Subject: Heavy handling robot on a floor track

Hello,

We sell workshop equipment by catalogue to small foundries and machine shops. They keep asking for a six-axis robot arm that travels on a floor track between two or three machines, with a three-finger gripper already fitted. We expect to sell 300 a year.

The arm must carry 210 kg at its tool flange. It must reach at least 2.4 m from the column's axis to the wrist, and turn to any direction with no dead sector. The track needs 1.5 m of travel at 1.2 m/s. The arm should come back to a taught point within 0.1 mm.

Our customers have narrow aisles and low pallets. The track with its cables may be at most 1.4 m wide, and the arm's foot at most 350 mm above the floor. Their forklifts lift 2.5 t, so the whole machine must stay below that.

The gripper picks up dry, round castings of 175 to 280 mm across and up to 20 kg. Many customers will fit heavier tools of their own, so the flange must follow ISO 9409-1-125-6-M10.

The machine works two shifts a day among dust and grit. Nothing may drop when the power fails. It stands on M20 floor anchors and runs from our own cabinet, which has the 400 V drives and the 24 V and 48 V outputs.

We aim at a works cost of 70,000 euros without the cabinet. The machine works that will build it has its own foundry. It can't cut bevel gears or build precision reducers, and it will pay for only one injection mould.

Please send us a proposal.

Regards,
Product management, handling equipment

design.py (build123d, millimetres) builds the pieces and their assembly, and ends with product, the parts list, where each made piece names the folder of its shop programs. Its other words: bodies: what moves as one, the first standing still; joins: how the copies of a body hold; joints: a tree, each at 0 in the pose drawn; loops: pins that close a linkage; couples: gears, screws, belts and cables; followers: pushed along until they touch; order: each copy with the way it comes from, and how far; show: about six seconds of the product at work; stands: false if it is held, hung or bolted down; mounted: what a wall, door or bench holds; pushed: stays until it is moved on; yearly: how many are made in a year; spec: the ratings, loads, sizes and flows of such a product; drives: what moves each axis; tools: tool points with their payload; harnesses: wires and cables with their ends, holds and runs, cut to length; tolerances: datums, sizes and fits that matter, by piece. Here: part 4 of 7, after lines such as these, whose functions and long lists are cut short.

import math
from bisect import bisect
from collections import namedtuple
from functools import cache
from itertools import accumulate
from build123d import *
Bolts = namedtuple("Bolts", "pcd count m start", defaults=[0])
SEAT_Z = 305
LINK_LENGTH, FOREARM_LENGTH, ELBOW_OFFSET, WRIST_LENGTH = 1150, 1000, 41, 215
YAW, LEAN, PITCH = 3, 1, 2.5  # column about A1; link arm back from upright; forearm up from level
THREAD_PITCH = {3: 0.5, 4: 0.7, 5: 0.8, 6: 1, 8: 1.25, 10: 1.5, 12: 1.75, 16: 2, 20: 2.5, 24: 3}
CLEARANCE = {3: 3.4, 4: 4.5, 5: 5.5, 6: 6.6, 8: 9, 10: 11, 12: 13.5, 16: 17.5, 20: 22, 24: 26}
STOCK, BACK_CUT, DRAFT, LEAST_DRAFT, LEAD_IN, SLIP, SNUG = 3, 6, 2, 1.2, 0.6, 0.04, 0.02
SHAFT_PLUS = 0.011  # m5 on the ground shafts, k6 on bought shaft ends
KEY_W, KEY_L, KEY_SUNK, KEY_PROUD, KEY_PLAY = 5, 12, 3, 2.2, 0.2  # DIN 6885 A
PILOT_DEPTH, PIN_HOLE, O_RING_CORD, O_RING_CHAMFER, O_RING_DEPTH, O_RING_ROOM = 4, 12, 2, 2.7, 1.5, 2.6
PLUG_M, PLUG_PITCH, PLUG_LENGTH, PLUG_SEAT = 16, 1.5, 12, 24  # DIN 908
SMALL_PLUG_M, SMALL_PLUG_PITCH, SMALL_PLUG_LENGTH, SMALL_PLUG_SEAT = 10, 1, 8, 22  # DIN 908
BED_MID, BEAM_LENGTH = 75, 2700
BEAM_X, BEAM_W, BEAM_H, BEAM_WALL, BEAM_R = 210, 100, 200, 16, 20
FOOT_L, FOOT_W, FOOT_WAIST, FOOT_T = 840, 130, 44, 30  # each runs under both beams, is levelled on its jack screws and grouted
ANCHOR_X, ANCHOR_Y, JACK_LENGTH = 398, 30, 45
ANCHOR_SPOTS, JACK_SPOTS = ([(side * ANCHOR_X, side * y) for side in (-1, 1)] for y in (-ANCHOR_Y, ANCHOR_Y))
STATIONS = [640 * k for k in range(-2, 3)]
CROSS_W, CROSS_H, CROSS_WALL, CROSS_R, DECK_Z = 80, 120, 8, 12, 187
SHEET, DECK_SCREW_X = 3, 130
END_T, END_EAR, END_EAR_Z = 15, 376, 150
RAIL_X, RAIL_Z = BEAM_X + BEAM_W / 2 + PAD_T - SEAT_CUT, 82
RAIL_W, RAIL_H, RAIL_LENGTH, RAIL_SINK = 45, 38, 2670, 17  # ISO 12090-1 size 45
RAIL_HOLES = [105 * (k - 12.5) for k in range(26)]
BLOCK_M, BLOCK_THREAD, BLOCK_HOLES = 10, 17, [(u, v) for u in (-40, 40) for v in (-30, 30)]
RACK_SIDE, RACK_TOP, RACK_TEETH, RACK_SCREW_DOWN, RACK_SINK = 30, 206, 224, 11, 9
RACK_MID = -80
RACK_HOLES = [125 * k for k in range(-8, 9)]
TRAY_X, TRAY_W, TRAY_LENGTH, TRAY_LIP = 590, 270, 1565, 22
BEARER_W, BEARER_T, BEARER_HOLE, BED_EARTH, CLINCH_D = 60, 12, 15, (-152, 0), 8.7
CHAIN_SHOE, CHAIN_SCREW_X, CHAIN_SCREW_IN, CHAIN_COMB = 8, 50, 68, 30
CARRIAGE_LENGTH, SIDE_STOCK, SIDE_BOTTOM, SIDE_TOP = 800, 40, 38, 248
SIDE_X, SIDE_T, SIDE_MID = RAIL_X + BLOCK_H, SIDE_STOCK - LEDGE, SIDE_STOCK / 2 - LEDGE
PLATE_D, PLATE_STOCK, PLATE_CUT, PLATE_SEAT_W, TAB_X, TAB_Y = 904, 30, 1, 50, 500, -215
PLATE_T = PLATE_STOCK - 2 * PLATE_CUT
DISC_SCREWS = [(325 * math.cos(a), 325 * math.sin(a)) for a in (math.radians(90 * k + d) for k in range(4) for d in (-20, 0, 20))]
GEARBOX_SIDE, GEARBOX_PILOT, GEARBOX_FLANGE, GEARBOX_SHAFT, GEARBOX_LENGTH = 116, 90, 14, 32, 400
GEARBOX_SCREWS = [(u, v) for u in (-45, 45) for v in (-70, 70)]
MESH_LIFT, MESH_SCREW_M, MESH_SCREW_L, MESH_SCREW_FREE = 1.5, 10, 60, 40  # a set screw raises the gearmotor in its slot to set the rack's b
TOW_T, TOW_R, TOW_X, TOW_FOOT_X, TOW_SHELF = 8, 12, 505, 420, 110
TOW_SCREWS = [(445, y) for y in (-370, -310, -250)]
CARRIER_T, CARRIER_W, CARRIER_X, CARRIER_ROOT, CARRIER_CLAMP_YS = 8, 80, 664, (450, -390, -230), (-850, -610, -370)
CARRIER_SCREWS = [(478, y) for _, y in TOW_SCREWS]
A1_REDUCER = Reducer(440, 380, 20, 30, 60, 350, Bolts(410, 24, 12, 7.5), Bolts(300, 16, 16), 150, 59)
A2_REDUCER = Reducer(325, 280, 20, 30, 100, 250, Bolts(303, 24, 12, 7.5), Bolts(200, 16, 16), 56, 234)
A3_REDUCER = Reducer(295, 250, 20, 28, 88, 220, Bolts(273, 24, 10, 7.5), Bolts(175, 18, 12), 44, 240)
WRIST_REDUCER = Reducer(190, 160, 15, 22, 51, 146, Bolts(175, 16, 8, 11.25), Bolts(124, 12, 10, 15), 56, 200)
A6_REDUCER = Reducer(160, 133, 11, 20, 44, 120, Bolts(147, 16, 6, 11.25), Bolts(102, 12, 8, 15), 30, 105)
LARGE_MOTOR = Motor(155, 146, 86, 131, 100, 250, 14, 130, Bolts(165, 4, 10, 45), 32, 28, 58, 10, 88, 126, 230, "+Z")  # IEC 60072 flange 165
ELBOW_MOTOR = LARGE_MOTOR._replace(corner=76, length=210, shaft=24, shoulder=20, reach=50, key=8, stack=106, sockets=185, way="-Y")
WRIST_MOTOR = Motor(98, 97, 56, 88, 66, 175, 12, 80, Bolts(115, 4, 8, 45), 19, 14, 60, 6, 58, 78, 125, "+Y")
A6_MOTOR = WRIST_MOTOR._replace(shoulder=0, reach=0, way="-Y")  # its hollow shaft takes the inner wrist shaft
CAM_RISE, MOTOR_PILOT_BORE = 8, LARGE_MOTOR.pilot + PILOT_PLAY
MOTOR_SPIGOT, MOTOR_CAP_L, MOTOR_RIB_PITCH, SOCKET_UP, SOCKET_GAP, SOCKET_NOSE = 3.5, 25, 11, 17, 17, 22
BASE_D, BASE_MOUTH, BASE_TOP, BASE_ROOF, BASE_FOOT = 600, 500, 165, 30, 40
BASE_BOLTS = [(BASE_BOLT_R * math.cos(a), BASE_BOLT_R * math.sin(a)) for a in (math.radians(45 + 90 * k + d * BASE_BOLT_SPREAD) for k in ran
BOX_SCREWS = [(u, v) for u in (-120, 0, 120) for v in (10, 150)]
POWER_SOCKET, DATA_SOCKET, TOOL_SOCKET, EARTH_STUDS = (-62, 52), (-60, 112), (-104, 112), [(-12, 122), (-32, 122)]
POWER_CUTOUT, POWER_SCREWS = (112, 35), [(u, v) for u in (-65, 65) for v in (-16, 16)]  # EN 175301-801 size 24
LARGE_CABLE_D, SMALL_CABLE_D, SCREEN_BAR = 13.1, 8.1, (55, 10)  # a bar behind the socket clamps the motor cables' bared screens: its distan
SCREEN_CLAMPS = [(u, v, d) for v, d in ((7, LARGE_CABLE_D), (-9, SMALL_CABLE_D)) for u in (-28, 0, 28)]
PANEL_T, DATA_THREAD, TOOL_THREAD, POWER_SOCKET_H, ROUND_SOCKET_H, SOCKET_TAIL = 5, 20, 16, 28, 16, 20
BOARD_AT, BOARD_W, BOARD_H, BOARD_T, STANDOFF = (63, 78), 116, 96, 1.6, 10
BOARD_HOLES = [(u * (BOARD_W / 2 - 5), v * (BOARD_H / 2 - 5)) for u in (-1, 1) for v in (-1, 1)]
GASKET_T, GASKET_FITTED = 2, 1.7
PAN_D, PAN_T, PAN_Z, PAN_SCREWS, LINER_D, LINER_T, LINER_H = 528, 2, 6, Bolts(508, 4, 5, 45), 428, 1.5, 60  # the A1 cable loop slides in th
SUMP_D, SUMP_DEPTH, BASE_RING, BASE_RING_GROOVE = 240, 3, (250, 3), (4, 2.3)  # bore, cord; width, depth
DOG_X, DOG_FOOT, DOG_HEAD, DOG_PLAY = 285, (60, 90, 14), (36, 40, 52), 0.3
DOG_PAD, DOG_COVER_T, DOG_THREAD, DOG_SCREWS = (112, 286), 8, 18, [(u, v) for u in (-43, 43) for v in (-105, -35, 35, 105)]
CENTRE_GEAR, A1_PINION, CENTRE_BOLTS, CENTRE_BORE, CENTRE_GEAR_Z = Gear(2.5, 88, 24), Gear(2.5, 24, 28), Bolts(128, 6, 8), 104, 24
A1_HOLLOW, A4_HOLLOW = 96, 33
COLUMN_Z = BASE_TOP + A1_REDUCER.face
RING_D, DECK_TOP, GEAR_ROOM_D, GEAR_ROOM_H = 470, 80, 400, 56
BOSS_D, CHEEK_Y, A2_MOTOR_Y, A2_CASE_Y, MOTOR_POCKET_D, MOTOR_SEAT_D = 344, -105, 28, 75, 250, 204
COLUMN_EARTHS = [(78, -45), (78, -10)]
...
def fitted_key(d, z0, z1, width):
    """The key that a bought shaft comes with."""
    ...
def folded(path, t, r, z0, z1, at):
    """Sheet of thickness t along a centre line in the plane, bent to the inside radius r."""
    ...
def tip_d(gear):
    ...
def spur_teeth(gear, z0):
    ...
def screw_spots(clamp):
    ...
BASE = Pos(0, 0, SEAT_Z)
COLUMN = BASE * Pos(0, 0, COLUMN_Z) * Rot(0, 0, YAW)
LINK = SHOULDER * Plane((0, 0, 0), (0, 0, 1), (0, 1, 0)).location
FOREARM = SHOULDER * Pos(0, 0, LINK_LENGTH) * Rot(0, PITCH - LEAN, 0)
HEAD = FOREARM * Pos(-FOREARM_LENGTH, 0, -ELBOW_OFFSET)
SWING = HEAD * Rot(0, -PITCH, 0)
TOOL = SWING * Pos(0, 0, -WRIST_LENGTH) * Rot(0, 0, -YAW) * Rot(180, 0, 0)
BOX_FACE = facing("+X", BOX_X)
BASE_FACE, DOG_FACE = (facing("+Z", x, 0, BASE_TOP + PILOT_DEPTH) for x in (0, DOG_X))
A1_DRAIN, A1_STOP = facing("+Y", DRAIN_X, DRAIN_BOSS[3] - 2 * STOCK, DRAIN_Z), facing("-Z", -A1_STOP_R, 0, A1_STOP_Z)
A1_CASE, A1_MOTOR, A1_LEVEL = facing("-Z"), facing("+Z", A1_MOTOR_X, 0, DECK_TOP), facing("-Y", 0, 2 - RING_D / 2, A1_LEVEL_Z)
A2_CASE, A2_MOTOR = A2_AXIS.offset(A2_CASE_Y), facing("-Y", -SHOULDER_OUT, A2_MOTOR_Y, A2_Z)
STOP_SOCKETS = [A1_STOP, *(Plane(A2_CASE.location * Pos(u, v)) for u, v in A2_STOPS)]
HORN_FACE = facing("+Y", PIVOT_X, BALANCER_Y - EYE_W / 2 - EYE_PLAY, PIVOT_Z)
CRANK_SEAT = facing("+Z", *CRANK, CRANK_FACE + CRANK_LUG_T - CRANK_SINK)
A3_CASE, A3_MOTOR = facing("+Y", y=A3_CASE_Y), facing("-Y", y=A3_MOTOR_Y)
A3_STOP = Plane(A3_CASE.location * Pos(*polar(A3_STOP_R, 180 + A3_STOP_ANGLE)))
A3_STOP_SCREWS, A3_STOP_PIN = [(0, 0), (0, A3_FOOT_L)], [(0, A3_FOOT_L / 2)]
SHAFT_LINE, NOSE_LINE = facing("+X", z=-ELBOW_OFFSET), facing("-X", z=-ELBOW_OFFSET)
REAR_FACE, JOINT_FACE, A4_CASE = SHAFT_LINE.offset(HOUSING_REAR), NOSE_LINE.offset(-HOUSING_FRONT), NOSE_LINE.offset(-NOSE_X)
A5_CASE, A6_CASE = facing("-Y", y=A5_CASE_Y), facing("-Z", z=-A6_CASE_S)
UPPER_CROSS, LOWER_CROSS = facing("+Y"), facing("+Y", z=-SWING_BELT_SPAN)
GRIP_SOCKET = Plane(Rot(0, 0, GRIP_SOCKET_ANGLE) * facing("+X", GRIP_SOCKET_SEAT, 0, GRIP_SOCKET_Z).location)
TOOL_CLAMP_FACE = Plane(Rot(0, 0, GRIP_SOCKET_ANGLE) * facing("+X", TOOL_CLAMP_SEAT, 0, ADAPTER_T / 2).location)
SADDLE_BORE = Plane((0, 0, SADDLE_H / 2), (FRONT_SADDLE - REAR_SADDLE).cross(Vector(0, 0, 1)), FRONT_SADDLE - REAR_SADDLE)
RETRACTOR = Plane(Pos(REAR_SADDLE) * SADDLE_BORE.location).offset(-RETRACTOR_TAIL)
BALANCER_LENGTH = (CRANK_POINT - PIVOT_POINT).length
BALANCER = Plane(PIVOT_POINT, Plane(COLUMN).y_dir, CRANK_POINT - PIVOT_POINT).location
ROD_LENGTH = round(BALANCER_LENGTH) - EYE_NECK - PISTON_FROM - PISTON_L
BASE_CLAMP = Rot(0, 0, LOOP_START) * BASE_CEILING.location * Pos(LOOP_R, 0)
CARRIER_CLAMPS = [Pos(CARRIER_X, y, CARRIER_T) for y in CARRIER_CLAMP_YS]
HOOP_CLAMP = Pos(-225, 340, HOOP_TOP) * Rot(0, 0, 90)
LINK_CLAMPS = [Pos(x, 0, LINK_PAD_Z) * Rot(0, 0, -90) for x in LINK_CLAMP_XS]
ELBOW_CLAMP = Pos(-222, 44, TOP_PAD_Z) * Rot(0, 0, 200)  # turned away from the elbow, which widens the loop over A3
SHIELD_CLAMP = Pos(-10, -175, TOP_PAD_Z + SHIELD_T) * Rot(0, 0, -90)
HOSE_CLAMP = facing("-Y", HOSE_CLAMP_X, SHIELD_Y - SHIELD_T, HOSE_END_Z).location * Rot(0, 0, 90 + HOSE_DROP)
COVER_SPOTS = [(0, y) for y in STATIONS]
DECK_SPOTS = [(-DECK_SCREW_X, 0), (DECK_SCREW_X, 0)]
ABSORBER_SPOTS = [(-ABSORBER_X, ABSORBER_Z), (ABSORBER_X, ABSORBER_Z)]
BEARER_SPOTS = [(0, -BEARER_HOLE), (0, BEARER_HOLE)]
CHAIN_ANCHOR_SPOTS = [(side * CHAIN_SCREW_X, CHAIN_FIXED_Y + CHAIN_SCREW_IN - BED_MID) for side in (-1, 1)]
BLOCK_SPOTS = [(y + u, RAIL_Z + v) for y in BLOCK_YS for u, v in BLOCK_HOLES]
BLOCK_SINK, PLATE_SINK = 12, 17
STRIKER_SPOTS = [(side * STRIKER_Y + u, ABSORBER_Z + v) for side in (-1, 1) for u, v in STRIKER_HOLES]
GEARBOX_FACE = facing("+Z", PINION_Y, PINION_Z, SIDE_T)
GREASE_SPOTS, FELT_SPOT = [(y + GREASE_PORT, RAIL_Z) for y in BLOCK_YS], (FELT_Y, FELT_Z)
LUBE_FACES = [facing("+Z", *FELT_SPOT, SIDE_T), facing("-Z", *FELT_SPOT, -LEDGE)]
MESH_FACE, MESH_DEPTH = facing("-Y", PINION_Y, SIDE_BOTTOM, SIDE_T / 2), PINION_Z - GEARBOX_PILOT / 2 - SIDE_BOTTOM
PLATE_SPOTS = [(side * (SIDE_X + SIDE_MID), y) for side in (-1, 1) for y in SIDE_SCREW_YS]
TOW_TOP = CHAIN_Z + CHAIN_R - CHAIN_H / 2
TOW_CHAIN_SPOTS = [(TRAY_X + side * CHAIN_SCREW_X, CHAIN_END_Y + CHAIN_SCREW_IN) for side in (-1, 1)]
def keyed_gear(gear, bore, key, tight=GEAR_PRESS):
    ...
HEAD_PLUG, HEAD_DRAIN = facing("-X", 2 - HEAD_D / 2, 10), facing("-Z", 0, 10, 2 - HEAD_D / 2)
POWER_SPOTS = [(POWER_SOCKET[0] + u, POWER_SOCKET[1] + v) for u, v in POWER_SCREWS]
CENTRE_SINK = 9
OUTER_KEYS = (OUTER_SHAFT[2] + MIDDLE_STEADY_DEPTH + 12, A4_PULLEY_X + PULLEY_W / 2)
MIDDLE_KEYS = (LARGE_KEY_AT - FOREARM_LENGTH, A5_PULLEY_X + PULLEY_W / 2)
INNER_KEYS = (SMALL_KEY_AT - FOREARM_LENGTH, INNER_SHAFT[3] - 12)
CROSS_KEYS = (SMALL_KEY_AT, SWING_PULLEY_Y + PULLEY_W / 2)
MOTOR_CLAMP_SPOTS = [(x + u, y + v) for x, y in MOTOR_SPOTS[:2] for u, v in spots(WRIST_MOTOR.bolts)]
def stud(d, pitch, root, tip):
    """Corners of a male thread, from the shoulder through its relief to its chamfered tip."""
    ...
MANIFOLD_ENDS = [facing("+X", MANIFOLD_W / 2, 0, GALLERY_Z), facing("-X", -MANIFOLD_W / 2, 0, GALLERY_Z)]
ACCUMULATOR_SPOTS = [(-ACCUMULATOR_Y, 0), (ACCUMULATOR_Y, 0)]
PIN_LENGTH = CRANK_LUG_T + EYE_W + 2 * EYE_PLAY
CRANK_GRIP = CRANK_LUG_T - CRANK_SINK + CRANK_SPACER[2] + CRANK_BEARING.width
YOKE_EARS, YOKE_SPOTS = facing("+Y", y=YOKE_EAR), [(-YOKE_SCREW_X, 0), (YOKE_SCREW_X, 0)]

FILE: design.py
def make_yoke_liner():
    """It is stretched over its accumulator, and squeezed by the yokes."""
    return ring(ACCUMULATOR_D - YOKE_SQUEEZE, ACCUMULATOR_D + 2 * YOKE_LINER + YOKE_SQUEEZE, YOKE_T)


# Hose package

SHIELD_PATH = [(-8, TOP_PAD_Z + SHIELD_T / 2), (SHIELD_Y - SHIELD_T / 2, TOP_PAD_Z + SHIELD_T / 2), (SHIELD_Y - SHIELD_T / 2, SHIELD_BOTTOM - 10)]


def make_hose_bracket():
    strap, tab = SHIELD_FRONT + SHIELD_STRAP, SHIELD_REAR - SHIELD_TAB
    side = [(SHIELD_FRONT, 200), (SHIELD_FRONT, 20), (SHIELD_FRONT + 46, SHIELD_BOTTOM + 12), (SHIELD_REAR, SHIELD_BOTTOM), (SHIELD_REAR, 200)]
    window = [(strap, 250), (strap, 10), (tab, 45), (tab, 250)]
    with BuildPart() as bracket:
        folded(SHIELD_PATH, SHIELD_T, SHIELD_R, SHIELD_FRONT - 10, SHIELD_REAR + 10, Plane.YZ)
        prism(polygon(side, 35), 0, 300, Plane.XZ, Mode.INTERSECT)
        prism(polygon(window, 14), 0, 300, Plane.XZ, CUT)
        block(tab - 1, SHIELD_REAR + 1, SHIELD_TAB_END, 0, 0, 200, mode=CUT)  # it clears the elbow
        sunk(CLEARANCE[6], SHIELD_T, SHIELD_SCREWS, Plane.XY.offset(TOP_PAD_Z + SHIELD_T))
        for clamp in (SHIELD_CLAMP, HOSE_CLAMP):
            sunk(6, SHIELD_T, CLAMP_HOLES, Plane(clamp))
    return bracket.part


RETRACTOR_SIDES = [Plane((side * RETRACTOR_D / 2, 0, 0), (0, 0, 1), (side, 0, 0)) for side in (-1, 1)]
CAP_SPOTS = [(CAP_SOCKET / 2, 0), (RETRACTOR_LENGTH - CAP_SOCKET / 2, 0)]


def make_retractor_tube():
    with BuildPart() as tube:
        disc(RETRACTOR_D, 0, RETRACTOR_LENGTH, bore=RETRACTOR_BORE)
        for side in RETRACTOR_SIDES:
            sunk(CLEARANCE[CAP_SCREW_M], 5, CAP_SPOTS, side)
    return tube.part


def tube_cap(outside):
    plug, bore = RETRACTOR_BORE - 0.4, HOSE_D + 1
    with BuildPart() as cap:
        turned([(bore, -CAP_SOCKET), (plug - 2, -CAP_SOCKET), (plug, 2 - CAP_SOCKET), (plug, 0), *outside])
        for side in RETRACTOR_SIDES:
            sunk(CAP_SCREW_M, 14, [(-CAP_SOCKET / 2, 0)], side)
    return cap.part


def make_wear_ring():
    return tube_cap([(RETRACTOR_D + 7, 0), (WEAR_RING_D, 16), (WEAR_RING_D, WEAR_RING_L - 6), (WEAR_RING_D - 12, WEAR_RING_L), (HOSE_D + 22, WEAR_RING_L), (HOSE_D + 1, WEAR_RING_L - 24)])


def make_end_cap():
    return tube_cap([(RETRACTOR_D, 0), (RETRACTOR_D, END_CAP_L - 3), (RETRACTOR_D - 6, END_CAP_L), (HOSE_D + 7, END_CAP_L), (HOSE_D + 1, END_CAP_L - 3)])


SPRING_FROM = CAP_SOCKET + SPRING_SEAT_L
SPRING_FITTED = RETRACTOR_LENGTH - CAP_SOCKET - SPRING_FROM


def make_retractor_spring():
    with BuildPart() as spring:
        disc(SPRING_D, 0, SPRING_FITTED, bore=SPRING_D - 2 * SPRING_WIRE)
    return spring.part


def make_spring_seat():
    return ring(HOSE_D, RETRACTOR_BORE - 2, SPRING_SEAT_L)


@cache
def hose_line():
    straight = [RETRACTOR.from_local_coords((0, 0, z)) for z in (HOSE_MOUTH, -HOSE_BEHIND)]
    with BuildLine() as line:
        FilletPolyline(*straight, HOSE_CORNER, *((HOSE_CLAMP * Pos(0, y, CLAMP_UP)).position for y in (-170, HOSE_TAIL)), radius=HOSE_BEND_R)
    return line.wire()


def make_hose():
    with BuildPart() as hose:
        with BuildSketch(Plane(hose_line() @ 0, z_dir=hose_line() % 0)):
            Circle(HOSE_D / 2)
            Circle(HOSE_BORE / 2, mode=CUT)
        sweep(path=hose_line())
    return hose.part


def make_hose_end_clamp():
    with BuildPart() as clamp:
        disc(END_CLAMP_D, 0, CABLE_STAR_L + END_CLAMP_LIP[1], bore=END_CLAMP_LIP[0], edge=1.5)
        disc(HOSE_D - STAR_SQUEEZE, 0, CABLE_STAR_L, mode=CUT)
    return clamp.part


def make_saddle():
    with BuildPart() as saddle:
        block(-SADDLE_W / 2, SADDLE_W / 2, 0, SADDLE_H, -SADDLE_T / 2, SADDLE_T / 2, r=3, at=Plane.YZ)
        disc(SADDLE_INSERT[0], -SADDLE_INSERT[1] / 2, SADDLE_INSERT[1] / 2, SADDLE_BORE, edge=1.5)
        disc(RETRACTOR_D, -SADDLE_T, SADDLE_T, SADDLE_BORE, CUT)
        with Locations((0, -SADDLE_SCREW_Y), (0, SADDLE_SCREW_Y)):
            Hole(CLEARANCE[8] / 2)
    return saddle.part


@cache
def conduit_clamp(bore):
    with BuildPart() as clamp:
        block(-CLAMP_SCREW_X - 9, CLAMP_SCREW_X + 9, -CLAMP_W / 2, CLAMP_W / 2, 0, CLAMP_FOOT, r=6)
        prism(wrap((0, CLAMP_UP, bore / 2 + 7), (-20, 6, 4), (20, 6, 4)), -CLAMP_W / 2, CLAMP_W / 2, Plane.XZ)
        disc(bore, -CLAMP_W, CLAMP_W, facing("+Y", z=CLAMP_UP), CUT)
        with Locations(*CLAMP_HOLES):
            Hole(CLEARANCE[6] / 2)
    return clamp.part


@cache
def block_clamp(size, bore):
    with BuildPart() as clamp:
        block(-size.length / 2, size.length / 2, -size.width / 2, size.width / 2, 0, size.height, r=4)
        half, flare = size.width / 2, 2
        turned([(0, -half), (bore + 2 * flare, -half), (bore, flare - half), (bore, half - flare), (bore + 2 * flare, half), (0, half)], facing("+Y", z=size.up), CUT)
        with Locations(*screw_spots(size)):
            Hole(CLEARANCE[size.m] / 2)
    return clamp.part


# Gripper


def make_gripper_adapter():
    top, pilot, register = ADAPTER_T + REGISTER, FLANGE_BORE - SLIP, SLEEVE_REGISTER
    with BuildPart() as adapter:
        turned([(0, -REGISTER), (pilot - 2, -REGISTER), (pilot, 1 - REGISTER), (pilot, 0), (GRIPPER_D - 2, 0), (GRIPPER_D, 1), (GRIPPER_D, ADAPTER_T), (register, ADAPTER_T), (register, top - 1), (register - 2, top), (0, top)])
        counterbored(FLANGE_BOLTS.m, ADAPTER_SINK, top, spots(FLANGE_BOLTS), Plane.XY.offset(top))
        for d, places in ((ADAPTER_PIN_HOLE, FLANGE_PIN), (TIE_BOLTS.m, spots(TIE_BOLTS))):
            sunk(d, top, places, Plane.XY.offset(top))
        block(-TOOL_CLAMP.length, TOOL_CLAMP.length, -ADAPTER_T, ADAPTER_T, 0, 5, mode=CUT, at=TOOL_CLAMP_FACE)
        tapped(TOOL_CLAMP.m, screw_spots(TOOL_CLAMP), TOOL_CLAMP_FACE)
    return adapter.part


def make_gripper_body():
    with BuildPart() as sleeve:
        disc(GRIPPER_D, ADAPTER_T, SLEEVE_END, bore=SLEEVE_BORE, edge=LEAD_IN)
        sunk(GRIP_SOCKET_FLAT, 0, [(0, 0)], GRIP_SOCKET, above=5)
        sunk(DATA_THREAD, 8, [(0, 0)], GRIP_SOCKET)
    return sleeve.part


def gear_case_outline():
    with BuildSketch() as plan:
        Circle(GRIPPER_D / 2)
        with Locations(*spots(FINGER_PIVOTS)):
            Circle(LOBE_R)
        fillet([v for v in plan.vertices() if abs(math.hypot(v.X, v.Y) - GRIPPER_D / 2) < 0.01], 14)
    return plan.sketch


GEAR_PLATE_FROM, GRIP_SINK = SLEEVE_END - PILOT_DEPTH, 7


def make_gear_plate():
    top = Plane.XY.offset(GEAR_PLATE_END)
    with BuildPart() as plate:
        prism(gear_case_outline(), SLEEVE_END, GEAR_PLATE_END)
        disc(SLEEVE_REGISTER, GEAR_PLATE_FROM, SLEEVE_END)
        seat(GRIP_PILOT, 30, facing("-Z", z=GEAR_PLATE_FROM))
        counterbored(GRIP_BOLTS.m, GRIP_SINK, 30, spots(GRIP_BOLTS), top)
        for u, v in spots(FINGER_PIVOTS):
            seat(FINGER_BEARING.od, FINGER_BEARING.width, facing("+Z", u, v, GEAR_PLATE_END))
        sunk(FINGER_BEARING.od - 6, FINGER_BEARING.width + 1, spots(FINGER_PIVOTS), top)
        sunk(CLEARANCE[TIE_BOLTS.m], 30, spots(TIE_BOLTS), top)
        drilled(SMALL_PIN_D, PIN_HOLE, GEAR_CASE_PINS, top)
    return plate.part


GEAR_POCKETS = [(0, 0, tip_d(SUN_GEAR) + 6)] + [(u, v, tip_d(FINGER_GEAR) + 3) for u, v in spots(FINGER_PIVOTS)]


def make_gear_case():
    with BuildPart() as case:
        prism(gear_case_outline(), GEAR_PLATE_END, GEAR_CASE_END)
        chamfer(case.edges().group_by(Axis.Z)[-1], GEAR_CASE_EDGE)
        for u, v, d in GEAR_POCKETS:
            disc(d, GEAR_PLATE_END, GEAR_FLOOR, facing("+Z", u, v), CUT)
        for u, v in spots(FINGER_PIVOTS):
            seat(FINGER_BEARING.od, FINGER_BEARING.width, facing("-Z", u, v, GEAR_FLOOR))
        top = Plane.XY.offset(GEAR_CASE_END)
        sunk(FINGER_BEARING.od - 10, GEAR_CASE_END - GEAR_FLOOR, spots(FINGER_PIVOTS), top)
        counterbored(TIE_BOLTS.m, GEAR_CASE_END - TIE_HEAD_Z, GEAR_CASE_END - GEAR_PLATE_END, spots(TIE_BOLTS), top)
        drilled(SMALL_PIN_D, PIN_HOLE, [(u, -v) for u, v in GEAR_CASE_PINS], facing("-Z", z=GEAR_PLATE_END))
    return case.part


TEETH_Z, STUB_END = GEAR_PLATE_END + 2, FINGER_Z + FINGER_T - 1


def finger_gear_blank():
    with BuildPart() as blank:
        disc(FINGER_BEARING.bore, GEAR_PLATE_END - FINGER_BEARING.width, FINGER_Z, edge=0.4)
        disc(FINGER_BEARING.bore + 6, GEAR_PLATE_END + 0.1, GEAR_FLOOR)
        disc(tip_d(FINGER_GEAR), TEETH_Z, TEETH_Z + FINGER_GEAR.width, edge=0.4)
        disc(FINGER_BEARING.bore - 0.8, GEAR_FLOOR, STUB_END, edge=1.5)
    return blank.part


def make_finger_gear():
    with BuildPart() as gear:
        add(finger_gear_blank())
        with BuildSketch(Plane.XY.offset(FINGER_Z)):
            Circle(FINGER_BEARING.bore)
            RectangleRounded(FINGER_SQUARE - SNUG, FINGER_SQUARE - SNUG, SQUARE_R, mode=CUT)
        extrude(amount=FINGER_T, mode=CUT)
        tapped(8, [(0, 0)], Plane.XY.offset(STUB_END))
        spur_teeth(FINGER_GEAR, TEETH_Z)
    return gear.part


def finger_outline():
    return wrap((0, 0, FINGER_HUB_R), (FINGER_LENGTH, 0, FINGER_TIP_R))


def make_finger():
    with BuildPart() as finger:
        prism(finger_outline(), 0, FINGER_T)
        prism(centred(FINGER_SQUARE, FINGER_SQUARE, SQUARE_R / 2), 0, FINGER_T, mode=CUT)
        with Locations((FINGER_LENGTH, 0)):
            Hole(12 / 2)
    return finger.part


POST_Z, TOMMY_HOLE = FINGER_Z + FINGER_T, facing("+X", POST_D / 2, 0, TIP_FROM - 15)


def finger_post_blank():
    with BuildPart() as blank:
        turned([(0, POST_Z - POST_STUD), *stud(12, THREAD_PITCH[12], POST_Z, POST_Z - POST_STUD)[::-1], (POST_D, POST_Z), (POST_D, TIP_FROM), (TIP_CORE, TIP_FROM),
                (TIP_CORE, TIP_TO - 7), (TIP_CORE - 2, TIP_TO - 5), (0, TIP_TO - 5)])
    return blank.part


def make_finger_post():
    with BuildPart() as post:
        add(finger_post_blank())
        sunk(6, POST_D, [(0, 0)], TOMMY_HOLE)
    return post.part


def make_fingertip():
    with BuildPart() as tip:
        disc(TIP_D, TIP_FROM, TIP_TO)
        fillet(tip.edges().sort_by(Axis.Z)[-1], 8)
        disc(TIP_CORE - 0.4, TIP_FROM, TIP_TO - 5, mode=CUT)
    return tip.part


def make_gripper_motor():
    with BuildPart() as case:
        disc(GRIP_MOTOR_D, -60, 0, edge=1)
        disc(GRIP_MOTOR_D - 10, -GRIP_MOTOR_L, -50, edge=2)
        disc(GRIP_PILOT - SLIP, 0, PILOT_DEPTH)
        disc(GRIP_SHAFT + 5.1, -50, PILOT_DEPTH, mode=CUT)
        sunk(GRIP_BOLTS.m, 14, spots(GRIP_BOLTS))
    return case.part


def make_gripper_motor_shaft():
    shoulder = TEETH_Z - GEAR_PLATE_FROM
    with BuildPart() as shaft:
        disc(GRIP_SHAFT + 5, -49.9, shoulder)
        disc(GRIP_SHAFT - SNUG, shoulder, shoulder + SUN_GEAR.width)
        fitted_key(GRIP_SHAFT, shoulder + 1, shoulder + SUN_GEAR.width - 1, 6)
    return shaft.part


def make_sun_gear():
    return keyed_gear(SUN_GEAR, GRIP_SHAFT, 6, tight=0)


# Bought units


@cache
def ring(bore, od, width):
    with BuildPart() as part:
        disc(od, 0, width, bore=bore)
    return part.part


def inner_ring(bearing):
    return ring(bearing.bore, bearing.bore + (bearing.od - bearing.bore) / 3, bearing.width)


def outer_ring(bearing):
    return ring(bearing.bore + (bearing.od - bearing.bore) / 3 + 0.06, bearing.od, bearing.width)


def needle_bearing(bearing):
    return ring(bearing.bore + 0.06, bearing.od, bearing.width)


@cache
def lip_seal(bore, od, width):
    with BuildPart() as seal:
        turned([(bore + 3, 0), (od, 0), (od, width), (od - 3, width), (od - 3, 2), (bore + 5, 2), (bore + 4, width - 1), (bore + 1, width - 1), (bore - 0.4, width - 2.5)])
    return seal.part


@cache
def o_ring(bore, thickness=O_RING_CORD):
    with BuildPart() as cord:
        Torus((bore + thickness) / 2, thickness / 2)
    return cord.part


@cache
def reducer_case(r):
    with BuildPart() as case:
        disc(r.spigot - SLIP, -r.sunk, r.face - PILOT_DEPTH - 2, bore=r.out + 0.06, edge=1)
        disc(r.od, 0, r.flange, bore=r.spigot - 4, edge=LEAD_IN)
        sunk(CLEARANCE[r.case_bolts.m], r.flange, spots(r.case_bolts), Plane.XY.offset(r.flange))
    return case.part


@cache
def reducer_output(r, hollow=0):
    with BuildPart() as carrier:
        disc(r.out - SLIP, -r.sunk, r.face, bore=hollow, edge=LEAD_IN)
        disc(r.sleeve + 0.1, -r.sunk, 0.6 * r.face + 0.1, mode=CUT)
        disc(r.sleeve + CAM_RISE + 0.1, 0.2 * r.face - 0.1, 0.5 * r.face + 0.1, mode=CUT)
        sunk(r.out_bolts.m, 2 * r.out_bolts.m, spots(r.out_bolts), Plane.XY.offset(r.face))
    return carrier.part


def make_a1_reducer_output():
    with BuildPart() as carrier:
        add(reducer_output(A1_REDUCER, A1_HOLLOW))
        with Locations(*spots(Bolts(SUMP_D - 36, 3, 0))):  # the oil runs through the bearings of its three cranks
            Hole(15)
    return carrier.part


def cam_shaft(r, start, hollow=0):
    disc(r.sleeve, start, 0.6 * r.face, bore=hollow)
    disc(r.sleeve + CAM_RISE, 0.2 * r.face, 0.5 * r.face, bore=hollow)


def make_a1_reducer_input():
    with BuildPart() as sleeve:
        cam_shaft(A1_REDUCER, -CENTRE_GEAR_Z, A1_HOLLOW)
        disc(CENTRE_BORE - SLIP, -CENTRE_GEAR_Z - REGISTER, -CENTRE_GEAR_Z, bore=A1_HOLLOW)
        sunk(CENTRE_BOLTS.m, 16, spots(CENTRE_BOLTS), facing("-Z", z=-CENTRE_GEAR_Z))
    return sleeve.part


def keyed_input(r, mouth, bore, depth, key, neck=None, hollow=0):
    """The driving shaft slides into it by hand, and turns it by its key."""
    with BuildPart() as sleeve:
        cam_shaft(r, 1 - r.sunk, hollow)
        if neck:
            disc(neck, mouth, 0)
        seat(bore, depth, facing("-Z", z=mouth))
        keyway(bore, mouth, mouth + depth, key)
    return sleeve.part


def make_a2_reducer_input():
    return keyed_input(A2_REDUCER, A2_MOTOR_Y + LARGE_MOTOR.shoulder - A2_CASE_Y, LARGE_MOTOR.shaft + SLIP, 32, LARGE_MOTOR.key)


def make_a3_reducer_input():
    return keyed_input(A3_REDUCER, A3_MOTOR_Y + ELBOW_MOTOR.shoulder - A3_CASE_Y, ELBOW_MOTOR.shaft + SLIP, 32, ELBOW_MOTOR.key, neck=INPUT_SLEEVE_D)


def make_a4_reducer_input():
    return keyed_input(WRIST_REDUCER, 1 - WRIST_REDUCER.sunk, OUTER_SHAFT[0] + SLIP, NOSE_X - OUTER_SHAFT[2] + WRIST_REDUCER.sunk - 1, KEY_W, hollow=A4_HOLLOW)


def stub_input(r, d, tip, shoulder):
    with BuildPart() as shaft:
        cam_shaft(r, shoulder)
        disc(d - SLIP, tip, shoulder + 1, edge=0.4)
        fitted_key(d, tip + 1, shoulder - 1, KEY_W)
    return shaft.part


def make_a5_reducer_input():
    return stub_input(WRIST_REDUCER, MIDDLE_SHAFT[0], -WRIST_REDUCER.sunk, LARGE_MITRE_HUB[3] + A5_CASE_Y)


def make_a6_reducer_input():
    apex = SWING_BELT_SPAN - A6_CASE_S
    return stub_input(A6_REDUCER, INNER_SHAFT[0], apex + CROSS_SHAFT[2], apex + SMALL_MITRE_HUB[3])

def motor_sockets(motor):
    """The mouths of the power socket and the resolver socket."""
    x, z = motor.side / 2 + SOCKET_UP, -motor.sockets
    if motor.way == "+Z":
        return [facing("+Z", x, y, z + SOCKET_NOSE) for y in (-SOCKET_GAP, SOCKET_GAP)]
    return [facing(motor.way, x, 0, z + up).offset(SOCKET_NOSE) for up in (2 * SOCKET_GAP, 0)]


@cache
def motor_case(motor):
    """Flange, ribbed square stator housing with fluted corners, round brake housing, and the resolver's cap."""
    (stack_end, stack_start), back, m = motor_stack(motor), MOTOR_CAP_L - motor.length, motor.bolts.m
    flute = motor.bolts.pcd / math.sqrt(8) - m
    with BuildPart() as case:
        with BuildSketch():
            Rectangle(motor.side, motor.side)
            Circle(motor.bolts.pcd / 2 + 1.3 * m, mode=Mode.INTERSECT)
            with Locations(*spots(motor.bolts)):
                Circle(CLEARANCE[m] / 2, mode=CUT)
        extrude(amount=-motor.flange)
        with BuildSketch():
            Rectangle(motor.body, motor.body)
            Circle(motor.corner, mode=Mode.INTERSECT)
            with GridLocations(2 * flute + motor.body, 2 * flute + motor.body, 2, 2):
                RectangleRounded(motor.body, motor.body, m, mode=CUT)
        extrude(amount=stack_end - 6)
        with BuildSketch(Plane.XY.offset(stack_start)):
            with PolarLocations(motor.body / 2, 4):
                with GridLocations(0, MOTOR_RIB_PITCH, 1, int(2 * flute / MOTOR_RIB_PITCH)):
                    Rectangle(4, 5)
        extrude(amount=-motor.stack, mode=CUT)
        turned([(0, stack_end), (motor.body - 2, stack_end), (motor.body - 2, back), (motor.cap, back), (0, back)], blend=4)
        turned([(0, back), (motor.cap + 2, back), (motor.cap, -motor.length), (motor.cap / 2, -motor.length), (0, -motor.length)], blend=8)
        for u, v in spots(Bolts((motor.body + motor.cap) / 2 - 3, 4, 0, 45)):  # heads of the tie screws
            disc(0.8 * m, back - m / 2, back, facing("+Z", u, v))
        disc(motor.pilot - SLIP, 0, MOTOR_SPIGOT)
        for socket in motor_sockets(motor):
            disc(24, -SOCKET_NOSE - 10, 0, socket)
            block(motor.cap / 2 - 4 - socket.origin.X, 0, -10, 10, -SOCKET_NOSE - 9, 9 - SOCKET_NOSE, at=socket)
        disc(motor.bore, back + 5, -motor.flange - 4, mode=CUT)
        disc(motor.cap - 10, 5 - motor.length, back + 5, mode=CUT)
        disc(motor.shaft + 8.06, -motor.flange - 4, MOTOR_SPIGOT, mode=CUT)
    return case.part


def motor_stack(motor):
    return -motor.flange - 8 - motor.stack, -motor.flange - 8


@cache
def motor_stator(motor):
    with BuildPart() as stator:
        disc(motor.bore, *motor_stack(motor), bore=motor.rotor + 1.5)
    return stator.part


@cache
def motor_brake(motor):
    with BuildPart() as brake:
        disc(motor.bore, 30 - motor.length, motor_stack(motor)[0] - 6, bore=motor.shaft + 8.06)
    return brake.part


@cache
def motor_resolver(motor):
    with BuildPart() as resolver:
        disc(52, 5 - motor.length, 25 - motor.length, bore=16)
    return resolver.part


@cache
def motor_rotor(motor):
    with BuildPart() as rotor:
        disc(motor.shaft + 8, 28 - motor.length, motor.shoulder)
        disc(15, 7 - motor.length, 0)
        disc(motor.rotor, *motor_stack(motor))
        if motor.reach:
            disc(motor.shaft + SHAFT_PLUS, 0, motor.reach, edge=LEAD_IN)
            fitted_key(motor.shaft, motor.shoulder + 2, motor.reach - 2, motor.key)
        else:
            seat(INNER_SHAFT[0], A6_SOCKET_DEPTH, Plane.XY)
            keyway(INNER_SHAFT[0], -A6_SOCKET_DEPTH, 0)
    return rotor.part


def pulley_od(size):
    return size.teeth * size.belt.pitch / math.pi - 2 * size.belt.cord


@cache
def pulley(size):
    od = pulley_od(size)
    groove = polygon([(u * size.belt.pitch, v * size.belt.pitch) for u, v in ((0.06, 0.34), (-0.24, 0.3), (-0.43, 0.14), (-0.43, -0.14), (-0.24, -0.3), (0.06, -0.34))])
    with BuildPart() as wheel:
        with BuildSketch():
            Circle(od / 2)
            with PolarLocations(od / 2, size.teeth):
                add(groove, mode=CUT)
        extrude(amount=PULLEY_W)
        if size.flanged:
            for z in (0, PULLEY_W - 1.5):
                disc(round(od) + 6, z, z + 1.5)
        if size.hub:
            disc(size.bore + 6, *size.hub)
        Hole(size.bore / 2)
        keyway(size.bore, -PULLEY_W, 2 * PULLEY_W, size.key)
        sunk(SET_SCREW_M, od / 2, [(0, 0)], facing("+X", od / 2, 0, PULLEY_W / 2))
    return wheel.part


def belt_line(r, span, roller, roller_r):
    """Clockwise round two equal pulleys, and under the roller if there is one."""
    far, ways = Vector(span, 0), (90, 90)
    with BuildLine() as line:
        if roller:
            centre = Vector(roller)
            ways = [math.degrees(math.atan2(to.Y, to.X) + side * math.acos((r + roller_r) / to.length)) for to, side in ((centre, 1), (centre - far, -1))]
            touch = [centre - Vector(polar(roller_r, way)) for way in (ways[0], 90, ways[1])]
            Line(polar(r, ways[0]), touch[0])
            ThreePointArc(*touch)
            Line(touch[2], far + Vector(polar(r, ways[1])))
        else:
            Line((0, r), (span, r))
        ThreePointArc(far + Vector(polar(r, ways[1])), (span + r, 0), (span, -r))
        Line((span, -r), (0, -r))
        ThreePointArc((0, -r), polar(r, 225), (-r, 0))
    return Wire([Edge.make_three_point_arc((-r, 0), polar(r, 135), polar(r, ways[0])), *line.edges()])


@cache
def belt(kind, teeth, span, roller=None):
    r, back = teeth * kind.pitch / (2 * math.pi), 0.24 * kind.pitch
    pitch_line = belt_line(r, span, roller, ROLLER_D / 2 + back)
    inside = []
    for k in range(round(pitch_line.length / kind.pitch)):
        for along, deep in ((-0.3, kind.cord - SNUG), (-0.12, kind.pitch / 2), (0.12, kind.pitch / 2), (0.3, kind.cord - SNUG)):
            t = (k + along) * kind.pitch / pitch_line.length % 1
            inside.append(pitch_line @ t + (pitch_line % t).cross(Vector(0, 0, 1)) * deep)
    section = Face(belt_line(r + back, span, roller, ROLLER_D / 2), [Wire.make_polygon(inside)])
    with BuildPart() as loop:
        prism(section, (PULLEY_W - kind.width) / 2, (PULLEY_W + kind.width) / 2)
    return loop.part


def make_swing_belt():
    return belt(SWING_BELT, SWING_PULLEY_TEETH, SWING_BELT_SPAN, (SWING_BELT_SPAN - ROLLER_AT[1] + ROLLER_THROW, ROLLER_AT[0]))


def make_tension_roller():
    with BuildPart() as roller:
        disc(14, 0, ROLLER_H - 2)
        hexagon(11, 0, ROLLER_H)
        disc(ROLLER_D, 5, ROLLER_H - 1.5, facing("+Z", 0, -ROLLER_THROW))
        Hole(CLEARANCE[5] / 2)
    return roller.part


def make_accumulator():
    with BuildPart() as flask:
        disc(ACCUMULATOR_D, 22, 22 + ACCUMULATOR_L)
        fillet(flask.edges().filter_by(GeomType.CIRCLE), 30)
        with BuildSketch():
            RegularPolygon(15, 6, major_radius=False, rotation=30)
        extrude(amount=26)
        disc(18, ACCUMULATOR_L, ACCUMULATOR_L + 36, edge=1)  # gas valve
        disc(PLUG_M, -PLUG_LENGTH, 0, bore=9)
    return flask.part


def make_gauge():
    with BuildPart() as gauge:
        disc(50, 12, 38, edge=2)
        disc(22, 0, 12)
        disc(PLUG_M, -PLUG_LENGTH, 0)
    return gauge.part


def hexagon(flats, z0, z1, mode=Mode.ADD):
    with BuildSketch() as plan:
        RegularPolygon(flats / 2, 6, major_radius=False)
    prism(plan.sketch, z0, z1, mode=mode)


def screw_plug(m, length, collar):
    with BuildPart() as plug:
        disc(collar, 0, 3)
        disc(m, -length, 0)
        hexagon(m / 2, -m / 4, 3, CUT)
    return plug.part


def make_screw_plug():
    return screw_plug(PLUG_M, PLUG_LENGTH, 21)


def make_small_screw_plug():
    return screw_plug(SMALL_PLUG_M, SMALL_PLUG_LENGTH, 14)


def make_bursting_disc():
    with BuildPart() as plug:
        hexagon(24, 0, 10)
        disc(PLUG_M, -PLUG_LENGTH, 0, bore=6)
        disc(6, 1, 10, mode=CUT)
    return plug.part


def make_a5_stop_buffer():
    with BuildPart() as buffer:
        disc(A5_BUFFER_D, 0, A5_BUFFER_H)
        disc(8, -A5_BUFFER_STUD, 0)
    return buffer.part


def make_filling_valve():
    with BuildPart() as valve:
        hexagon(22, 0, 9)
        disc(20, 9, 36, edge=1)  # under its screw cap
        disc(PLUG_M, -PLUG_LENGTH, 0)
    return valve.part


@cache
def circlip(size):
    with BuildPart() as clip:
        disc(max(size.rim, size.groove), 0, size.thickness, bore=min(size.rim, size.groove))
        block(0, size.groove, -3, 3, 0, size.thickness, mode=CUT)
    return clip.part


@cache
def nut(m, flats, height):
    with BuildPart() as part:
        hexagon(flats, 0, height)
        Hole(m / 2)
    return part.part


def make_crank_nut():
    d, height = CRANK_NUT
    with BuildPart() as part:
        turned([(CRANK_BEARING.bore, 0), (CRANK_SPACER[1], 0), (d, 2), (d, height), (CRANK_BEARING.bore, height)])
        with PolarLocations(d / 2, 4):
            Box(5, 6, 2 * height, mode=CUT)
    return part.part


def make_clinch_nut():
    with BuildPart() as part:
        disc(11, 0, 4, bore=6)
        disc(CLINCH_D, -0.9, 0, bore=6)
    return part.part


@cache
def make_key():
    with BuildPart() as key:
        prism(key_outline(KEY_L, KEY_W), 0, KEY_W)
    return key.part


def make_power_socket():
    bar = -SOCKET_TAIL - SCREEN_BAR[0]
    with BuildPart() as socket:
        block(-70, 70, -22, 22, 0, 4, r=4)
        block(-60, 60, -21.5, 21.5, 4, POWER_SOCKET_H, r=6)
        block(-55, 55, -16.5, 16.5, bar - SCREEN_BAR[1], 0, r=2)
        block(-52, 52, -20, 20, bar, -SOCKET_TAIL, mode=CUT)  # the shielding frame
        for u, v, d in SCREEN_CLAMPS:
            sunk(d, SCREEN_BAR[1], [(u, v)], Plane.XY.offset(bar))
        sunk(CLEARANCE[4], 4, POWER_SCREWS, Plane.XY.offset(4))
    return socket.part


@cache
def round_socket(thread, tail=PANEL_T):
    with BuildPart() as socket:
        hexagon(thread + 4, 0, 4)
        disc(thread, -tail, ROUND_SOCKET_H)
    return socket.part


def make_standoff():
    with BuildPart() as standoff:
        hexagon(5.5, 0, STANDOFF)
        disc(3, -PANEL_T, 0)
        disc(3, 3, STANDOFF, mode=CUT)
    return standoff.part


CAP_HEADS = {3: (5.5, 2.5), 4: (7, 3), 5: (8.5, 4), 6: (10, 5), 8: (13, 6), 10: (16, 8), 12: (18, 10), 16: (24, 14)}
BOLT_HEADS = {16: (24, 10), 24: (36, 15)}


@cache
def screw(standard, m, length):
    with BuildPart() as bolt:
        disc(m, -length, 0)
        if standard == "ISO4017":
            hexagon(BOLT_HEADS[m][0], 0, BOLT_HEADS[m][1])
        elif standard == "ISO4026":
            hexagon(m / 2, -m / 2, 0, CUT)
        elif standard == "ISO7380":
            turned([(0, 0), (1.75 * m, 0), (1.75 * m, 0.1 * m), (m, 0.55 * m), (0, 0.55 * m)])
            hexagon(m - 2, 0.2 * m, m, CUT)
        else:
            disc(CAP_HEADS[m][0], 0, m)
            hexagon(CAP_HEADS[m][1], 0.45 * m, m, CUT)
    return bolt.part


# Where the units stand


def on(frame, plane=Plane.XY, up=0, turn=0):
    return frame * plane.location * Pos(0, 0, up) * Rot(0, 0, turn)


def each(at, places):
    return [at * Pos(u, v) for u, v in places]


def axis_frame(frame, origin, axis, key_side):
    return frame * Plane(origin, key_side, axis).location


def key_on(at, d, z):
    return on(at, facing("+X", d / 2 - KEY_SUNK, 0, z))


OVER = Rot(180, 0, 0)
BED = Pos(0, BED_MID)
BED_SIDES = [BED * Rot(0, 0, 180), BED]
RAILS = [on(side, facing("+X", RAIL_X, 0, RAIL_Z)) for side in BED_SIDES]
BED_ENDS = [on(side, facing("-Y", y=-BEAM_LENGTH / 2)) for side in BED_SIDES]
FEET = [BED * Pos(0, y) for y in STATIONS]
JACKS = [at for foot in FEET for at in each(foot, JACK_SPOTS)]
PADS = [on(side, facing("+X", BEAM_X + BEAM_W / 2)) for side in BED_SIDES]
ABSORBERS = [at * OVER for end in BED_ENDS for at in each(end, ABSORBER_SPOTS)]
ABSORBER_NUTS = ABSORBERS + [at * Pos(0, 0, -END_T) * OVER for at in ABSORBERS]
COVERS = [side * Pos(BEAM_X, 0, FOOT_T + BEAM_H) for side in BED_SIDES]
BEARERS = [BED * Pos(TRAY_X, y) for y in STATIONS]
TRAYS = [Pos(TRAY_X, 0, BEARER_T) * side for side in BED_SIDES]
RACK = facing("+X", RAIL_X, RACK_MID, RACK_TOP).location
SIDE_PLATES = [on(Rot(0, 0, turn), facing("+X", SIDE_X)) for turn in (180, 0)]
GEARMOTOR = on(SIDE_PLATES[1], GEARBOX_FACE)
PINION_AXIS = GEARMOTOR * Rot(0, 0, 90)
LUBRICATOR, FELT_AXLE = (on(SIDE_PLATES[1], face) for face in LUBE_FACES)
NIPPLES = [at for plate in SIDE_PLATES for at in each(plate * Pos(0, 0, SIDE_T), GREASE_SPOTS)]
CARRIER = Pos(0, 0, SIDE_TOP - PLATE_CUT - CARRIER_T)
TRACK_CLAMPS = [CARRIER * at for at in CARRIER_CLAMPS]
DOG, STOPS = on(BASE, DOG_FACE, -DOG_FOOT[2]), [on(COLUMN, socket) for socket in STOP_SOCKETS]
TUBE_COVER_TOP = COLUMN * Pos(0, 0, DECK_TOP + TUBE_COVER[2])
GLAND = TUBE_COVER_TOP * Pos(0, 0, RISER_LENGTH)
PANEL = on(BASE, BOX_FACE, GASKET_FITTED)
PANEL_OUT = PANEL * Pos(0, 0, PANEL_T)
BOARD = PANEL * Pos(*BOARD_AT, -STANDOFF) * Rot(0, 180, 0)

A1_UNIT, A2_UNIT, A3_UNIT, A4_UNIT = on(COLUMN, A1_CASE), on(COLUMN, A2_CASE), on(FOREARM, A3_CASE), on(FOREARM, A4_CASE)
A5_UNIT, A6_UNIT = on(HEAD, A5_CASE), on(SWING, A6_CASE)
A1_OUTPUT = on(BASE, facing("-Z", z=COLUMN_Z))
A2_OUTPUT, A3_OUTPUT = LINK * Pos(0, 0, A2_CASE_Y), LINK * Pos(LINK_LENGTH, 0, A3_CASE_Y)
A5_OUTPUT, A6_OUTPUT = on(SWING, A5_CASE), TOOL * Pos(0, 0, A6_CASE_S - WRIST_LENGTH)
MOTOR_PLATE = on(FOREARM, REAR_FACE)
MOTORS = {
    "A1": (LARGE_MOTOR._replace(way="-Y"), on(COLUMN, A1_MOTOR, turn=-90) * OVER),
    "A2": (LARGE_MOTOR, on(COLUMN, A2_MOTOR) * OVER),
    "A3": (ELBOW_MOTOR, on(FOREARM, A3_MOTOR, turn=-ELBOW_MOTOR_TURN) * OVER),
    **{axis: (motor, MOTOR_PLATE * Pos(*at, MOTOR_PLATE_T) * Rot(0, 0, turn) * OVER) for axis, motor, at, turn in zip(("A4", "A5", "A6"), (WRIST_MOTOR, WRIST_MOTOR._replace(way="-Y"), A6_MOTOR), MOTOR_SPOTS, (180, 90, 0))},
}
A1_ROTOR = on(COLUMN, A1_MOTOR, turn=180 / A1_PINION.teeth) * OVER

# Shafts: z along the shaft, x toward its keys
OUTER, MIDDLE, INNER = (on(FOREARM, SHAFT_LINE, turn=turn) for turn in (A4_MOTOR_ANGLE, 180, 0))
A4_BELT, A5_BELT = on(FOREARM, SHAFT_LINE, A4_PULLEY_X, A4_MOTOR_ANGLE), on(FOREARM, SHAFT_LINE, A5_PULLEY_X, A5_MOTOR_ANGLE)
MOTOR_PULLEYS = [at * Pos(WRIST_BELT_SPAN, 0) * Rot(0, 0, 180 / WRIST_PULLEY_TEETH) for at in (A4_BELT, A5_BELT)]
A4_ROTOR, A5_ROTOR = (at * Pos(0, 0, HOUSING_REAR + MOTOR_PLATE_T - x) * OVER for at, x in zip(MOTOR_PULLEYS, (A4_PULLEY_X, A5_PULLEY_X)))
A5_INPUT = on(HEAD, facing("-Y"), turn=180 / LARGE_MITRE.teeth)
CROSSES = [on(HEAD, UPPER_CROSS), on(SWING, LOWER_CROSS, turn=90)]
A6_INPUT = axis_frame(SWING, (0, 0, -SWING_BELT_SPAN), (0, 0, -1), (0, 1, 0)) * Rot(0, 0, 180 / SMALL_MITRE.teeth)
CROSSES[0] *= Rot(0, 0, -PITCH)  # the belt turns it with the swing frame
INNER *= Rot(0, 0, 180 / SMALL_MITRE.teeth + PITCH)
SIDE_CHEEK = on(SWING, facing("-Y", y=BRIDGE_Y))
FINGERS = [TOOL * Rot(0, 0, 360 * k / FINGER_PIVOTS.count) * Pos(FINGER_PIVOTS.pcd / 2, 0) for k in range(FINGER_PIVOTS.count)]
SUN = TOOL * Rot(0, 0, 180 / SUN_GEAR.teeth)
GRIP_NUT = on(TOOL, GRIP_SOCKET, math.sqrt(SLEEVE_BORE ** 2 - GRIP_SOCKET_NUT[0] ** 2) / 2 - GRIP_SOCKET_SEAT, 90) * OVER
KEYS = [key_on(at, sizes[0], z) for at, sizes, keys in ((OUTER, OUTER_SHAFT, OUTER_KEYS), (MIDDLE, MIDDLE_SHAFT, MIDDLE_KEYS), (INNER, INNER_SHAFT, INNER_KEYS), *((at, CROSS_SHAFT, CROSS_KEYS) for at in CROSSES)) for z in keys]
PULLEYS = {  # each size, and its copies: the place and the body
    "Outer shaft pulley": (OUTER_PULLEY, [(A4_BELT, "A4 shaft")]),
    "Middle shaft pulley": (MIDDLE_PULLEY, [(MIDDLE * Pos(0, 0, A5_PULLEY_X), "A5 shaft")]),
    "Motor pulley": (MOTOR_PULLEY, list(zip(MOTOR_PULLEYS, ("A4 rotor", "A5 rotor")))),
    "Swing pulley": (SWING_PULLEY, [(at * Pos(0, 0, SWING_PULLEY_Y), f"{which} cross shaft") for at, which in zip(CROSSES, ("upper", "lower"))]),
}
SET_SCREWS = {f"{name}-{k}": (on(at, facing("+X", key_top(size.bore, size.key) + SET_SCREW_L, 0, PULLEY_W / 2)), carrier)  # each bears on its pulley's key
              for name, (size, fitted) in PULLEYS.items() for k, (at, carrier) in enumerate(fitted, 1)}
SWING_FLOOR = on(SWING, UPPER_CROSS, BELT_FLOOR)
MOTOR_WASHERS = each(MOTOR_PLATE * Pos(0, 0, MOTOR_PLATE_T + WRIST_MOTOR.flange), MOTOR_CLAMP_SPOTS)

MANIFOLD, ROD_EYE = BALANCER * Pos(0, 0, BARREL_TO), BALANCER * Pos(0, 0, BALANCER_LENGTH)
ROD = ROD_EYE * Pos(0, 0, -EYE_NECK - ROD_LENGTH)
PIVOT_PIN, HORN_END, CRANK_PIN = on(COLUMN, HORN_FACE, PIN_LENGTH - CRANK_LUG_T), on(COLUMN, facing("-Y", PIVOT_X, HORN_START, PIVOT_Z)), on(LINK, CRANK_SEAT)
CRANK_END = CRANK_PIN * Pos(0, 0, -CRANK_GRIP)
YOKES = [BALANCER * Pos(0, 0, YOKE_Z) * Rot(0, 0, turn) for turn in (180, 0)]
HOSE_PACK = on(FOREARM, RETRACTOR)
CABLE_STARS = [HOSE_PACK * Pos(0, 0, HOSE_MOUTH - CABLE_STAR_L), on(FOREARM * HOSE_CLAMP, facing("+Y", 0, HOSE_TAIL - CABLE_STAR_L, CLAMP_UP))]
PLUGS = [COLUMN * Pos(*OIL_PLUG_AT, DECK_TOP), on(HEAD, HEAD_PLUG), on(MANIFOLD, MANIFOLD_ENDS[1]), on(BASE, A1_DRAIN), on(COLUMN, A1_LEVEL), *each(on(COLUMN, A2_MOTOR), A2_PLUGS), on(HEAD, HEAD_DRAIN)]
PORTS = [*each(MANIFOLD * OVER, ACCUMULATOR_SPOTS), *each(MANIFOLD * Pos(0, 0, MANIFOLD_T), (GAUGE_AT, FILLER_AT)), on(MANIFOLD, MANIFOLD_ENDS[0])]
*ACCUMULATORS, GAUGE, FILLER, BURSTING_DISC = (port * Pos(0, 0, BONDED_SEAL[2]) for port in PORTS)
CLINCH_NUTS = [at * OVER for at in each(TRAYS[1], CHAIN_ANCHOR_SPOTS)]
CLAMPS = {  # the body that carries each conduit clamp, and its place
    "Column": ("column", COLUMN * HOOP_CLAMP), "Lower link": ("link arm", LINK * LINK_CLAMPS[0]),
    "Upper link": ("link arm", LINK * LINK_CLAMPS[1]), "Elbow": ("forearm", FOREARM * ELBOW_CLAMP), "Forearm": ("forearm", FOREARM * SHIELD_CLAMP),
}
EARTH_POINTS = {  # bare faces, each with a screw for one ring lug
    "Panel": [at * OVER for at in each(PANEL, EARTH_STUDS)], "Column": each(COLUMN * Pos(0, 0, DECK_TOP), COLUMN_EARTHS),
    "Link": each(LINK * Pos(0, 0, LINK_PAD_Z), LINK_EARTHS), "Forearm": [FOREARM * Pos(*HOUSING_EARTH, TOP_PAD_Z)],
}


def case_screws(at, reducer):
    return each(at * Pos(0, 0, reducer.flange), spots(reducer.case_bolts))


def output_screws(at, reducer, grip):
    return each(at * Pos(0, 0, reducer.face + grip), spots(reducer.out_bolts))


def clamp_screws(size, *places):
    return [head for at in places for head in each(at * Pos(0, 0, size.height), screw_spots(size))]


def motor_screws(axis, washer=0):
    motor, at = MOTORS[axis]
    return each(at * OVER * Pos(0, 0, motor.flange + washer), spots(motor.bolts))


Screws = namedtuple("Screws", "body m length places standard", defaults=["ISO4762"])
SCREWS = {  # class 10.9, at the reducers and the bridge 12.9; those of M10 and under, the robot plate's, and the studs of piston rod and finger posts go in with thread-locker
    "Jack screw": Screws("bed", 16, JACK_LENGTH, [at * Pos(0, 0, JACK_LENGTH) for at in JACKS], "ISO4017"),
    "Bed earth screw": Screws("bed", 6, 12, [BEARERS[-1] * Pos(*BED_EARTH, BEARER_T + 1)], "ISO7380"),
    "Left rail screw": Screws("bed", 12, 45, each(RAILS[0] * Pos(0, 0, RAIL_H - RAIL_SINK), [(x, 0) for x in RAIL_HOLES])),
    "Right rail screw": Screws("bed", 12, 45, each(RAILS[1] * Pos(0, 0, RAIL_H - RAIL_SINK), [(x, 0) for x in RAIL_HOLES])),
    "Rack screw": Screws("bed", 8, 45, each(RACK * Pos(0, -RACK_SCREW_DOWN, RACK_SIDE - RACK_SINK), [(x, 0) for x in RACK_HOLES])),
    "Cover screw": Screws("bed", 6, 12, [at * Pos(u, v, SHEET) for at in COVERS for u, v in COVER_SPOTS] + [BED * Pos(x, y, DECK_Z + SHEET) for x, _ in DECK_SPOTS for y in STATIONS]
                          + [at * Pos(u, v, BEARER_T + SHEET) for at in BEARERS for u, v in BEARER_SPOTS], "ISO7380"),
    "Chain anchor screw": Screws("bed", 6, 16, each(TRAYS[1] * Pos(0, 0, SHEET + CHAIN_SHOE), CHAIN_ANCHOR_SPOTS), "ISO7380"),
    "Left block screw": Screws("carriage", BLOCK_M, 40, each(SIDE_PLATES[0] * Pos(0, 0, SIDE_T - BLOCK_SINK), BLOCK_SPOTS)),
    "Right block screw": Screws("carriage", BLOCK_M, 40, each(SIDE_PLATES[1] * Pos(0, 0, SIDE_T - BLOCK_SINK), BLOCK_SPOTS)),
    **{f"{hand} striker screw": Screws("carriage", 16, 45, each(at * Pos(0, 0, SIDE_T - PLATE_SINK), STRIKER_SPOTS)) for hand, at in zip(("Left", "Right"), SIDE_PLATES)},
    "Carriage screw": Screws("carriage", 16, 40, each(Pos(0, 0, SIDE_TOP + PLATE_T - PLATE_SINK), PLATE_SPOTS)),
    "Robot plate screw": Screws("carriage", 16, 40, each(Pos(0, 0, SEAT_Z - PLATE_SINK), DISC_SCREWS)),
    "Gearmotor screw": Screws("carriage", 10, 30, each(GEARMOTOR * Pos(0, 0, GEARBOX_FLANGE), GEARBOX_SCREWS)),

    "Mesh screw": Screws("carriage", MESH_SCREW_M, MESH_SCREW_L, [on(SIDE_PLATES[1], MESH_FACE, MESH_SCREW_L - MESH_DEPTH)], "ISO4026"),
    "Carrier screw": Screws("carriage", 10, 30, [at * OVER for at in each(CARRIER, CARRIER_SCREWS)]),
    "Track clamp screw": Screws("carriage", BUNDLE_CLAMP.m, 70, clamp_screws(BUNDLE_CLAMP, *TRACK_CLAMPS)),
    "Tow arm screw": Screws("carriage", 10, 30, each(Pos(0, 0, SIDE_TOP + PLATE_T + TOW_T), TOW_SCREWS)),
    "Chain shoe screw": Screws("carriage", 6, 16, each(Pos(0, 0, TOW_TOP + CHAIN_SHOE), TOW_CHAIN_SPOTS)),
    "Base bolt": Screws("carriage", 24, 65, each(BASE * Pos(0, 0, BASE_FOOT), BASE_BOLTS), "ISO4017"),
    "Stop cover screw": Screws("carriage", 10, 20, each(on(BASE, DOG_FACE, DOG_COVER_T), DOG_SCREWS), "ISO7380"),
    "Panel screw": Screws("carriage", 6, 16, each(PANEL_OUT, BOX_SCREWS), "ISO7380"),
    "Socket screw": Screws("carriage", 4, 10, each(PANEL_OUT * Pos(0, 0, 4), POWER_SPOTS)),
    **{f"{name} earth screw": Screws(carrier, 6, 12, [at * Pos(0, 0, 1) for at in places], "ISO7380") for (name, places), carrier in zip(EARTH_POINTS.items(), ("carriage", "column", "link arm", "forearm"))},
    "Base clamp screw": Screws("carriage", BUNDLE_CLAMP.m, 70, clamp_screws(BUNDLE_CLAMP, BASE * BASE_CLAMP)),
    "Pan screw": Screws("carriage", PAN_SCREWS.m, 10, each(on(BASE, facing("-Z", z=PAN_Z - PAN_T)), spots(PAN_SCREWS)), "ISO7380"),
    "Board screw": Screws("carriage", 3, 6, each(BOARD * Pos(0, 0, BOARD_T), BOARD_HOLES)),
    "A1 output screw": Screws("carriage", 16, 55, output_screws(A1_OUTPUT, A1_REDUCER, BASE_ROOF)),
    "Centre gear screw": Screws("A1 input", 8, 25, each(COLUMN * Pos(0, 0, CENTRE_GEAR_Z + CENTRE_GEAR.width - CENTRE_SINK), spots(CENTRE_BOLTS))),
    "A1 case screw": Screws("column", 12, 50, case_screws(A1_UNIT, A1_REDUCER)),
    "A2 case screw": Screws("column", 12, 50, case_screws(A2_UNIT, A2_REDUCER)),
    "Tube cover screw": Screws("column", 6, 12, each(TUBE_COVER_TOP, TUBE_COVER_SCREWS)),
    "Conduit bracket screw": Screws("column", 10, 16, each(COLUMN * Pos(0, 0, DECK_TOP + HOOP_T), HOOP_SCREWS)),
    "Pivot screw": Screws("column", PIN_SCREW_M, 180, [HORN_END * Pos(0, 0, PIN_WASHER[2])]),
    "Yoke screw": Screws("balancer", 8, 55, each(on(YOKES[0], YOKE_EARS), YOKE_SPOTS)),  # tightened to 6 N m
    "A2 output screw": Screws("link arm", 16, 60, output_screws(A2_OUTPUT, A2_REDUCER, LINK_HUBS[0][3])),
    "A3 output screw": Screws("link arm", 12, 50, output_screws(A3_OUTPUT, A3_REDUCER, LINK_HUBS[1][3])),
    "A3 case screw": Screws("forearm", 10, 55, case_screws(A3_UNIT, A3_REDUCER)),
    "A3 stop screw": Screws("forearm", 16, 50, each(on(FOREARM, A3_STOP, A3_FOOT_GRIP), A3_STOP_SCREWS)),
